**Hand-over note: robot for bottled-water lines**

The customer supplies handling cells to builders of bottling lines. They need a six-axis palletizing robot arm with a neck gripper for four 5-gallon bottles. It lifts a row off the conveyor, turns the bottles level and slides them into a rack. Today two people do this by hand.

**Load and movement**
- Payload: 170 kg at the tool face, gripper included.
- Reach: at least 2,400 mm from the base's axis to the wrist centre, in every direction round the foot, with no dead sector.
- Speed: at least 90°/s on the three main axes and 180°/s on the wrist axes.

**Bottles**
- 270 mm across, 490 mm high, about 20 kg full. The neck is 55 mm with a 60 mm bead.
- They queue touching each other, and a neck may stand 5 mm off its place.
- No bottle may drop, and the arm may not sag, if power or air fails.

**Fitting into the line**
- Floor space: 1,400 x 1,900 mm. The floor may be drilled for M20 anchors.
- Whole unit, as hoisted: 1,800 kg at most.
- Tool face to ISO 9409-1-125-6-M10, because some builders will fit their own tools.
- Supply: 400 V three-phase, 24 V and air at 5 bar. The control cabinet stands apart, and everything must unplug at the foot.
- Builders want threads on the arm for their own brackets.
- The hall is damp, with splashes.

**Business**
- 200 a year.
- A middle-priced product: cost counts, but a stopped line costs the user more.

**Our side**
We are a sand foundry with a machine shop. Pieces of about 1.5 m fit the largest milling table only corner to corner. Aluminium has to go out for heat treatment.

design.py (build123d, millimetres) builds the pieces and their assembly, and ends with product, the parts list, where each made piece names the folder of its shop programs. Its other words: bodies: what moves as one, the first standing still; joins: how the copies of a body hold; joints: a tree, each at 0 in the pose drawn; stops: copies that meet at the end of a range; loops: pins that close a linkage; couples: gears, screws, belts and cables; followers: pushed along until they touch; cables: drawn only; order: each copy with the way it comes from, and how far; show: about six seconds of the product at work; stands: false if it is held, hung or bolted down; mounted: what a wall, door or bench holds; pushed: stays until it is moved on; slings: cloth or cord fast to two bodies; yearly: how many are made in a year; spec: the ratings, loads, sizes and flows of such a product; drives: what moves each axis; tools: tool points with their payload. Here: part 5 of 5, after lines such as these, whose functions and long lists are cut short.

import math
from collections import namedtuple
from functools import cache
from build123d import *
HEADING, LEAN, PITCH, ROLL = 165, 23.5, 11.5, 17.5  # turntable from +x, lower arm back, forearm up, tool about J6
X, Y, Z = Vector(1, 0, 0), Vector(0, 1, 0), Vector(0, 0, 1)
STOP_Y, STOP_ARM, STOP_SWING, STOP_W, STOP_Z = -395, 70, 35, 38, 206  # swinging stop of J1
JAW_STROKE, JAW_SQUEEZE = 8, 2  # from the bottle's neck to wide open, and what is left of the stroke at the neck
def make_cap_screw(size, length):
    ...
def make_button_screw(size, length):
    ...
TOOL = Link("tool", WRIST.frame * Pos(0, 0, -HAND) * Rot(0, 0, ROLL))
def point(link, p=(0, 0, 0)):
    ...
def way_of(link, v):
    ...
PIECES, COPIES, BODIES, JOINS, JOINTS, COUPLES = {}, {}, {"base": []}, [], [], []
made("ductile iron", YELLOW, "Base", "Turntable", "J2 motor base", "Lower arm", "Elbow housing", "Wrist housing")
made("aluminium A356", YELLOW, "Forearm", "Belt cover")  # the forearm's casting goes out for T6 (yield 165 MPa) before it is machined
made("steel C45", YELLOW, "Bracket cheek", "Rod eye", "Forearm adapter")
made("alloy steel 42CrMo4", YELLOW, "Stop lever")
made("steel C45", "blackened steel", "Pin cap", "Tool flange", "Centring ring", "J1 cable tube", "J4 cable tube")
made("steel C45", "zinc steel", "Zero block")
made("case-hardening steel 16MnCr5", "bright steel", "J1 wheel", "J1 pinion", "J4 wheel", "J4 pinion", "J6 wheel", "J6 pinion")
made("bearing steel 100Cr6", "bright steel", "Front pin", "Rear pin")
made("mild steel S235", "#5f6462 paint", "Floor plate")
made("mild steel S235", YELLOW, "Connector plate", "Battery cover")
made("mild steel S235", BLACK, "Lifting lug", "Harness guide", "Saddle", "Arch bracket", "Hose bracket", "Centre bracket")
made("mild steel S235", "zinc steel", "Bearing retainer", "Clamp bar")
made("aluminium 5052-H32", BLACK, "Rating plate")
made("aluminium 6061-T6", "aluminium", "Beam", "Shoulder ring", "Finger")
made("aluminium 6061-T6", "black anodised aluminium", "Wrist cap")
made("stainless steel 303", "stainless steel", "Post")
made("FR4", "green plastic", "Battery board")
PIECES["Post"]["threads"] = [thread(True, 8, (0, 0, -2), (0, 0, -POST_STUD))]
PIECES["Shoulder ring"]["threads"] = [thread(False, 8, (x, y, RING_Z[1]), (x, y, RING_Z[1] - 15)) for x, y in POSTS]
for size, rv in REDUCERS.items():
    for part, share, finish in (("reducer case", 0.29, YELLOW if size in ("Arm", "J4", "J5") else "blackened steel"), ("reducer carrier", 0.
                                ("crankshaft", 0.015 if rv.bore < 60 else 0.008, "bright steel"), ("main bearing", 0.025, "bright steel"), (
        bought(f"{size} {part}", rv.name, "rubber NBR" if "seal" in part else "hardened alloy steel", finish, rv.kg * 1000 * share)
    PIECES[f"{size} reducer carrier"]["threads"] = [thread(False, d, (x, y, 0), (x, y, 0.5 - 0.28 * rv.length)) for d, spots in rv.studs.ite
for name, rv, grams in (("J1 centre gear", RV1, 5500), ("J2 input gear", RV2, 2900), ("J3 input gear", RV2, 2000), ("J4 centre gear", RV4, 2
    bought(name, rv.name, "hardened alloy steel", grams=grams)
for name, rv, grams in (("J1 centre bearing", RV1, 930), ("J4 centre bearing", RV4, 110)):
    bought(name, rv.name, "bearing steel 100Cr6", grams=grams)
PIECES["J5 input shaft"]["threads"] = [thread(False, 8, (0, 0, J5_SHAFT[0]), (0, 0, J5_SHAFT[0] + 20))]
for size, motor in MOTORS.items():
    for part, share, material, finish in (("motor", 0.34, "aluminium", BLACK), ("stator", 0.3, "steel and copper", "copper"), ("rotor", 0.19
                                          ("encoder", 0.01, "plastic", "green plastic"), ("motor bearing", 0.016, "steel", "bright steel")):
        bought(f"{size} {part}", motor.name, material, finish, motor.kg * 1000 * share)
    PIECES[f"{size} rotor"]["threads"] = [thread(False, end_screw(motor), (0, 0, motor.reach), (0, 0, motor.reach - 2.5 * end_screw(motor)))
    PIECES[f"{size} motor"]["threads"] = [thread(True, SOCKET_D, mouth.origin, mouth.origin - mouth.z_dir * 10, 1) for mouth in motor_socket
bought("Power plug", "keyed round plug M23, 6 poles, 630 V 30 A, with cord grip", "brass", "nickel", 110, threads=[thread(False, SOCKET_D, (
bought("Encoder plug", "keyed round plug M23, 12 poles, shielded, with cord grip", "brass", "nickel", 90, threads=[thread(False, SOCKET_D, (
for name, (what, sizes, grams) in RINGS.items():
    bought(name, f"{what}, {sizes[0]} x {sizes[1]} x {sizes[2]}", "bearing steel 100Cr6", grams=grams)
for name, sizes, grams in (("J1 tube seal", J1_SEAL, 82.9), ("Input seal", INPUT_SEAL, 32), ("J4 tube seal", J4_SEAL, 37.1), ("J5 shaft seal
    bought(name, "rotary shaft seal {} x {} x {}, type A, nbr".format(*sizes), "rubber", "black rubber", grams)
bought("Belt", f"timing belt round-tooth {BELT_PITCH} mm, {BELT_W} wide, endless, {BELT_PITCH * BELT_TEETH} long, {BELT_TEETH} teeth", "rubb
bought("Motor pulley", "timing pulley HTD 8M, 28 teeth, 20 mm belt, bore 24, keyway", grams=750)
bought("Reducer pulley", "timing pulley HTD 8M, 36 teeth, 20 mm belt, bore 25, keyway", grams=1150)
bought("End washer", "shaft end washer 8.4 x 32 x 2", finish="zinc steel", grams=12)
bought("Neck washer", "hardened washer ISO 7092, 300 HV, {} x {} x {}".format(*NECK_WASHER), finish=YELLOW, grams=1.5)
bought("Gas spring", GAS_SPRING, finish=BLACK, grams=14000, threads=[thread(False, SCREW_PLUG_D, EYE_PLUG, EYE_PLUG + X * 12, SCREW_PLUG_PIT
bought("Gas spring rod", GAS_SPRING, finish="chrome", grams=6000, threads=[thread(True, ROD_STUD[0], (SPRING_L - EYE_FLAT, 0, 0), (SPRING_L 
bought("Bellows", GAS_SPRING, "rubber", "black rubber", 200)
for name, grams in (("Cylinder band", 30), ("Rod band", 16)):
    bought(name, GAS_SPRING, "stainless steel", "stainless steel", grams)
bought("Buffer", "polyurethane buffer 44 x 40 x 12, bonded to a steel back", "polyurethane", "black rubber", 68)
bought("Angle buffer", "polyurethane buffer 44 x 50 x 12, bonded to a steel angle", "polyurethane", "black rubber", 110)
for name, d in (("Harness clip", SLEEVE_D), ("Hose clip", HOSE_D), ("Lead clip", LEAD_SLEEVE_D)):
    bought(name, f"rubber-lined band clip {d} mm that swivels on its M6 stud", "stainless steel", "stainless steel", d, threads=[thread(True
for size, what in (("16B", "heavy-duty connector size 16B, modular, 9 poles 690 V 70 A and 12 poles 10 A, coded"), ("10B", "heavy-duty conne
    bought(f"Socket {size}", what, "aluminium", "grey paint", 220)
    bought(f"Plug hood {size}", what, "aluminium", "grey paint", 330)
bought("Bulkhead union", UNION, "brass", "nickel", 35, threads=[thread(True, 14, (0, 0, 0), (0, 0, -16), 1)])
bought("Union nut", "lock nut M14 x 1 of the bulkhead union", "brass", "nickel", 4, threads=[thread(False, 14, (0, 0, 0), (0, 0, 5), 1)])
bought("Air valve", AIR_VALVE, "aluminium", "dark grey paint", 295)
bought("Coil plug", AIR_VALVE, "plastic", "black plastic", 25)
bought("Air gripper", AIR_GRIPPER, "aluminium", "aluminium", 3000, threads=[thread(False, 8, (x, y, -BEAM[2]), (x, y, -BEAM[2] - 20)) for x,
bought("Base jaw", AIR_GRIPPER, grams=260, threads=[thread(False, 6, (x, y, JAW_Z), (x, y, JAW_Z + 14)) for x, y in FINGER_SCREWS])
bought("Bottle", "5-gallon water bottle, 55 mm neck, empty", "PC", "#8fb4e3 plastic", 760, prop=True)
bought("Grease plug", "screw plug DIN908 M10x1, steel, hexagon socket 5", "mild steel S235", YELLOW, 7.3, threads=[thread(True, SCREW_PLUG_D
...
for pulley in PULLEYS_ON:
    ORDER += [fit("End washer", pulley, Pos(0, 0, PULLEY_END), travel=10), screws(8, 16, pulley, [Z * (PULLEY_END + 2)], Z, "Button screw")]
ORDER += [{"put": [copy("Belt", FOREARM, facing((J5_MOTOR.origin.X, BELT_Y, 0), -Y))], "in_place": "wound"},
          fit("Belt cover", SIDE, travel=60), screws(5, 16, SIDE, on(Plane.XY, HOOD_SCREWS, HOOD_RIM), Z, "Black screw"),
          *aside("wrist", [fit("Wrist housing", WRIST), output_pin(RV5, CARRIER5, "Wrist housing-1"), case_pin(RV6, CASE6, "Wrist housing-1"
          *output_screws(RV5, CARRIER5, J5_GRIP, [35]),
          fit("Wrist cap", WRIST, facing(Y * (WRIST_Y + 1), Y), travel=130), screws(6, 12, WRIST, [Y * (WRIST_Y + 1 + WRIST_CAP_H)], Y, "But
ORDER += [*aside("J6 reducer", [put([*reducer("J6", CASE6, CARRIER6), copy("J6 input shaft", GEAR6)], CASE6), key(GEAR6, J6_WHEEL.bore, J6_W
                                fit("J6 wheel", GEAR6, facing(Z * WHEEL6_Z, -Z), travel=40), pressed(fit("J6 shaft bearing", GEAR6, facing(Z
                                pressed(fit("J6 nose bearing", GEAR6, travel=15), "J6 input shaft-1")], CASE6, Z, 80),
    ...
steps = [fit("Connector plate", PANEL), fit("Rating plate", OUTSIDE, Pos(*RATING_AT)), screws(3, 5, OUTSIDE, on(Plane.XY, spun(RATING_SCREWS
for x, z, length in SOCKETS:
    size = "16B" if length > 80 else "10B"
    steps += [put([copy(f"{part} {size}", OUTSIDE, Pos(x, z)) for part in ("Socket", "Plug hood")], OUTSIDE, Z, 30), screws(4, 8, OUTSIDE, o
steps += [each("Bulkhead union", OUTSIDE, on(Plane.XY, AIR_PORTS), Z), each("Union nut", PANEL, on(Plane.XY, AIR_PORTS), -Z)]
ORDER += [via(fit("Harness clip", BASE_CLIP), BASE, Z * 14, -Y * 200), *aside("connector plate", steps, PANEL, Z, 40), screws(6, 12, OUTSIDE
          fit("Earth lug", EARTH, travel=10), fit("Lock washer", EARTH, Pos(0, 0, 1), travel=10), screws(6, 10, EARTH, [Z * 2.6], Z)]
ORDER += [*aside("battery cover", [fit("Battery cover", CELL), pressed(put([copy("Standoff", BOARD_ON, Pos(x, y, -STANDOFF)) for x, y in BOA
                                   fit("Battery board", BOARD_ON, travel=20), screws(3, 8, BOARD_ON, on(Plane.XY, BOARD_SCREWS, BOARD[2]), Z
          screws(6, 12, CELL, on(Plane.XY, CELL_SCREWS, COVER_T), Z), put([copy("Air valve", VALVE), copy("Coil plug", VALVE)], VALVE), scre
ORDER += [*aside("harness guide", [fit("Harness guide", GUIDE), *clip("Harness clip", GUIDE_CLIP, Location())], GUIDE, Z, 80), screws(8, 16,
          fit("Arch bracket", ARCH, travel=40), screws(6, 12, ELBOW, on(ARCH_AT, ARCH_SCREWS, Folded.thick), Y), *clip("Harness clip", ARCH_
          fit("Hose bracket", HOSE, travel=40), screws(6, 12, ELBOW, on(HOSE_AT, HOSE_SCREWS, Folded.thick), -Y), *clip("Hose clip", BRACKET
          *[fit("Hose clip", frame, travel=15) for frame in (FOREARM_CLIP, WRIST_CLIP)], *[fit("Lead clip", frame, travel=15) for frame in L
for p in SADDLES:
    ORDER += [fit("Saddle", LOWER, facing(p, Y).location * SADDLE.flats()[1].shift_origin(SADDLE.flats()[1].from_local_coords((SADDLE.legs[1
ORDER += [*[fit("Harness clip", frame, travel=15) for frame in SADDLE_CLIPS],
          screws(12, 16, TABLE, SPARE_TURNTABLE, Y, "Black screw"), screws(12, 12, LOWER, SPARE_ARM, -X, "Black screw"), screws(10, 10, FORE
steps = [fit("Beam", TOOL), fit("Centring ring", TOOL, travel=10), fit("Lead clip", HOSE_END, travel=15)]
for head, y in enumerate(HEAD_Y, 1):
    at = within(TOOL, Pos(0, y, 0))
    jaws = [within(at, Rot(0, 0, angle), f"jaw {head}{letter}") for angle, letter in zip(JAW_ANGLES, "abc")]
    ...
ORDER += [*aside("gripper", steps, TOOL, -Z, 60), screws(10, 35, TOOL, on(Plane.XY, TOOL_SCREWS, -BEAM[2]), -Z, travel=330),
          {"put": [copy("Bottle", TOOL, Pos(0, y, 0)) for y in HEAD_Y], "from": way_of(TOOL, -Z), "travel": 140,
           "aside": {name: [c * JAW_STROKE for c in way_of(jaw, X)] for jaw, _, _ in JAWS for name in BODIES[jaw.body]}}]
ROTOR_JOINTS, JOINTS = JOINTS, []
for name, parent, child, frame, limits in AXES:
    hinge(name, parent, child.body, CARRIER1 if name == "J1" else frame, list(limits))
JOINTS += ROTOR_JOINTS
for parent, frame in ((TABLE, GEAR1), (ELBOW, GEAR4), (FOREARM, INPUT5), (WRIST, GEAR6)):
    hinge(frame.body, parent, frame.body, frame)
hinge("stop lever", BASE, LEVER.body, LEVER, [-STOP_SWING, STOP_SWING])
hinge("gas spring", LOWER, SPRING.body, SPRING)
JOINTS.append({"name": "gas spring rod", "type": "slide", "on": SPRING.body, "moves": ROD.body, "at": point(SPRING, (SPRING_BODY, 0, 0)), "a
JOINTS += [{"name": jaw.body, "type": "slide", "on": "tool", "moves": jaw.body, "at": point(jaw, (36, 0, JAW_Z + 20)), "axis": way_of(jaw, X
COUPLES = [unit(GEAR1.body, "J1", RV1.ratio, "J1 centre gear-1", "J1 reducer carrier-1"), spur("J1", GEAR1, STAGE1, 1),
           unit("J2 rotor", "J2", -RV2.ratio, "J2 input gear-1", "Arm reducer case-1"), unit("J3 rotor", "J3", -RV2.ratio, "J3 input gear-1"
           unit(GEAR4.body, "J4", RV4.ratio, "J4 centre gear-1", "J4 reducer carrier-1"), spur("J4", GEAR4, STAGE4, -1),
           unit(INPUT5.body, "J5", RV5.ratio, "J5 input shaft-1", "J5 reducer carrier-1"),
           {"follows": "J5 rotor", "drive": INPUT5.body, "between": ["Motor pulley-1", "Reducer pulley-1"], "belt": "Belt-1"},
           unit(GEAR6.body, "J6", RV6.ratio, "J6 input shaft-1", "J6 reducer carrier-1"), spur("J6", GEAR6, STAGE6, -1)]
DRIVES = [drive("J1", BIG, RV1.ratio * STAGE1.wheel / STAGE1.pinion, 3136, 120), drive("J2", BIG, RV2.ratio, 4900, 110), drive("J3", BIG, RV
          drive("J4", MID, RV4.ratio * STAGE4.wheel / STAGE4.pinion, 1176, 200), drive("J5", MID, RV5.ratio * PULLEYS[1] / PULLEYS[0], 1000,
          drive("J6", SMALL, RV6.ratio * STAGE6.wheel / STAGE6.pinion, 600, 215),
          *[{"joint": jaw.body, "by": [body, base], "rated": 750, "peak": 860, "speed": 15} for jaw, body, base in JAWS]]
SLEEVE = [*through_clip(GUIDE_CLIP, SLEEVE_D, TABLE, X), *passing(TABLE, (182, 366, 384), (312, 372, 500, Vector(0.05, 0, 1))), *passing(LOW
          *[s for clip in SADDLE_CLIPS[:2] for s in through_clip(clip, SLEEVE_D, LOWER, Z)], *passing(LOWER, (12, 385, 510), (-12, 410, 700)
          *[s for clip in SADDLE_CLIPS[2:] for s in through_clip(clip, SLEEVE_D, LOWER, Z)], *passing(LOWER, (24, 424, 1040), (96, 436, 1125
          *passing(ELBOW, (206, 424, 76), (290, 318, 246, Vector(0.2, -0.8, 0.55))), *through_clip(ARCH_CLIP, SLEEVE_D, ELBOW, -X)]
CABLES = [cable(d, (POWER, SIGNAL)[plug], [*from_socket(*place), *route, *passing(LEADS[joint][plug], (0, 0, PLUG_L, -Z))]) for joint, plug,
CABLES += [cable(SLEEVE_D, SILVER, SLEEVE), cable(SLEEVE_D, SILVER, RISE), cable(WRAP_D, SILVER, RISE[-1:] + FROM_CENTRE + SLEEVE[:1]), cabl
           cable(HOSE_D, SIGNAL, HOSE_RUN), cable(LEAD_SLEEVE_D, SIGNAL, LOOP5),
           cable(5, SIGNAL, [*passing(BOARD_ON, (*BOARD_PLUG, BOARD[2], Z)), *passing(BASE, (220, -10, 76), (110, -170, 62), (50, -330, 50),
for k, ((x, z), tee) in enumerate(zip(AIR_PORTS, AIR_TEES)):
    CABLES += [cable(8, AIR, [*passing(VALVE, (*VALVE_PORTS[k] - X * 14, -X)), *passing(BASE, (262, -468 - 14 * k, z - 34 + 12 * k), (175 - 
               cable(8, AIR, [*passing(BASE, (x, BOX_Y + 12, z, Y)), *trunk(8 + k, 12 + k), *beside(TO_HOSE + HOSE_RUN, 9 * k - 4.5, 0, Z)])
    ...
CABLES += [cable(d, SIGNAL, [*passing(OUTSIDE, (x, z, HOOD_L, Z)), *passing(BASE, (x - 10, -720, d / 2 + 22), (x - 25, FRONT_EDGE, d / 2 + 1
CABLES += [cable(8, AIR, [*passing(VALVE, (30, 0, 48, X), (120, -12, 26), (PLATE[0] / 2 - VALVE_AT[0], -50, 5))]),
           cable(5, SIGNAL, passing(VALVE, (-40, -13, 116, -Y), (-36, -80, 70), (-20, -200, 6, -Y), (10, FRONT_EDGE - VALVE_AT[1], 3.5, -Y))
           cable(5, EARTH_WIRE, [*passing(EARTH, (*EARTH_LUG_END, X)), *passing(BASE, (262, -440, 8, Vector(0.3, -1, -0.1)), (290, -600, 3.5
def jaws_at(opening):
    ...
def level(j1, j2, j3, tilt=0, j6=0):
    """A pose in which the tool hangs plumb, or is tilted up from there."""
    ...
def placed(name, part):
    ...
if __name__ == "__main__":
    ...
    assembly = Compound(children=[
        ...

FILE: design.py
        *placed("Button screw M4x8", make_button_screw(4, 8)),  # Button screw M4x8
        *placed("Screw M8x30", make_cap_screw(8, 30)),  # Screw M8x30
        *placed("Button screw M8x16", make_button_screw(8, 16)),  # Button screw M8x16
        *placed("Black screw M5x16", make_cap_screw(5, 16)),  # Black screw M5x16
        *placed("Screw M10x35", make_cap_screw(10, 35)),  # Screw M10x35
        *placed("Screw M6x20", make_cap_screw(6, 20)),  # Screw M6x20
        *placed("Button screw M3x5", make_button_screw(3, 5)),  # Button screw M3x5
        *placed("Screw M4x8", make_cap_screw(4, 8)),  # Screw M4x8
        *placed("Screw M6x12", make_cap_screw(6, 12)),  # Screw M6x12
        *placed("Screw M6x10", make_cap_screw(6, 10)),  # Screw M6x10
        *placed("Screw M3x8", make_cap_screw(3, 8)),  # Screw M3x8
        *placed("Screw M5x16", make_cap_screw(5, 16)),  # Screw M5x16
        *placed("Black screw M12x16", make_cap_screw(12, 16)),  # Black screw M12x16
        *placed("Black screw M12x12", make_cap_screw(12, 12)),  # Black screw M12x12
        *placed("Black screw M10x10", make_cap_screw(10, 10)),  # Black screw M10x10
    ])

product = {
    "name": "Six-axis palletizing robot, 170 kg, with a four-bottle neck gripper",
    "yearly": 200,
    "pieces": PIECES,
    "bodies": BODIES,
    "joins": JOINS,
    "joints": JOINTS,
    "couples": COUPLES,
    "loops": [{"between": [ROD.body, "turntable"], "at": point(EYE), "axis": way_of(EYE, Z)}],
    "stops": [{"joint": "stop lever", "at": at, "between": ["Stop lever-1", buffer]} for at, buffer in ((-STOP_SWING, "Angle buffer-1"), (STOP_SWING, "Angle buffer-2"))],
    "followers": [{"joint": "stop lever", "between": ["Stop lever-1", "Turntable-1"], "pushed": True}],
    # the bellows is clamped to cylinder and rod, and folds between them; it never draws taut
    "slings": [["Bellows-1", SPRING.body, ROD.body]],
    "drives": DRIVES,
    "tools": [{"on": "Tool flange-1", "at": point(TOOL), "payload_kg": 170}],
    "cables": CABLES,
    "order": ORDER,
    "show": [{"move": level(0, 22, 14), "seconds": 1.1},
             {"move": level(0, 6, 0), "seconds": 0.7},
             {"move": {**level(-75, 6, 24, 90, ROLL), "J4": 20}, "seconds": 1.6},
             {"move": level(-75, 36, -2, 90, ROLL), "seconds": 1.1},
             {"move": jaws_at(JAW_STROKE), "seconds": 0.55},
             {"move": jaws_at(0), "seconds": 0.55},
             {"move": level(0, 0, 0), "seconds": 1.6}],
    "stands": False,
    "mounted": ["Floor plate-1"],
    # the arm's 1100 kg, with estimates of 480 kg for the floor plate and 50 kg for the gripper
    "spec": {"grams": 1630000, "mates": [["Tool flange-1", "PCD 125"]]},
}
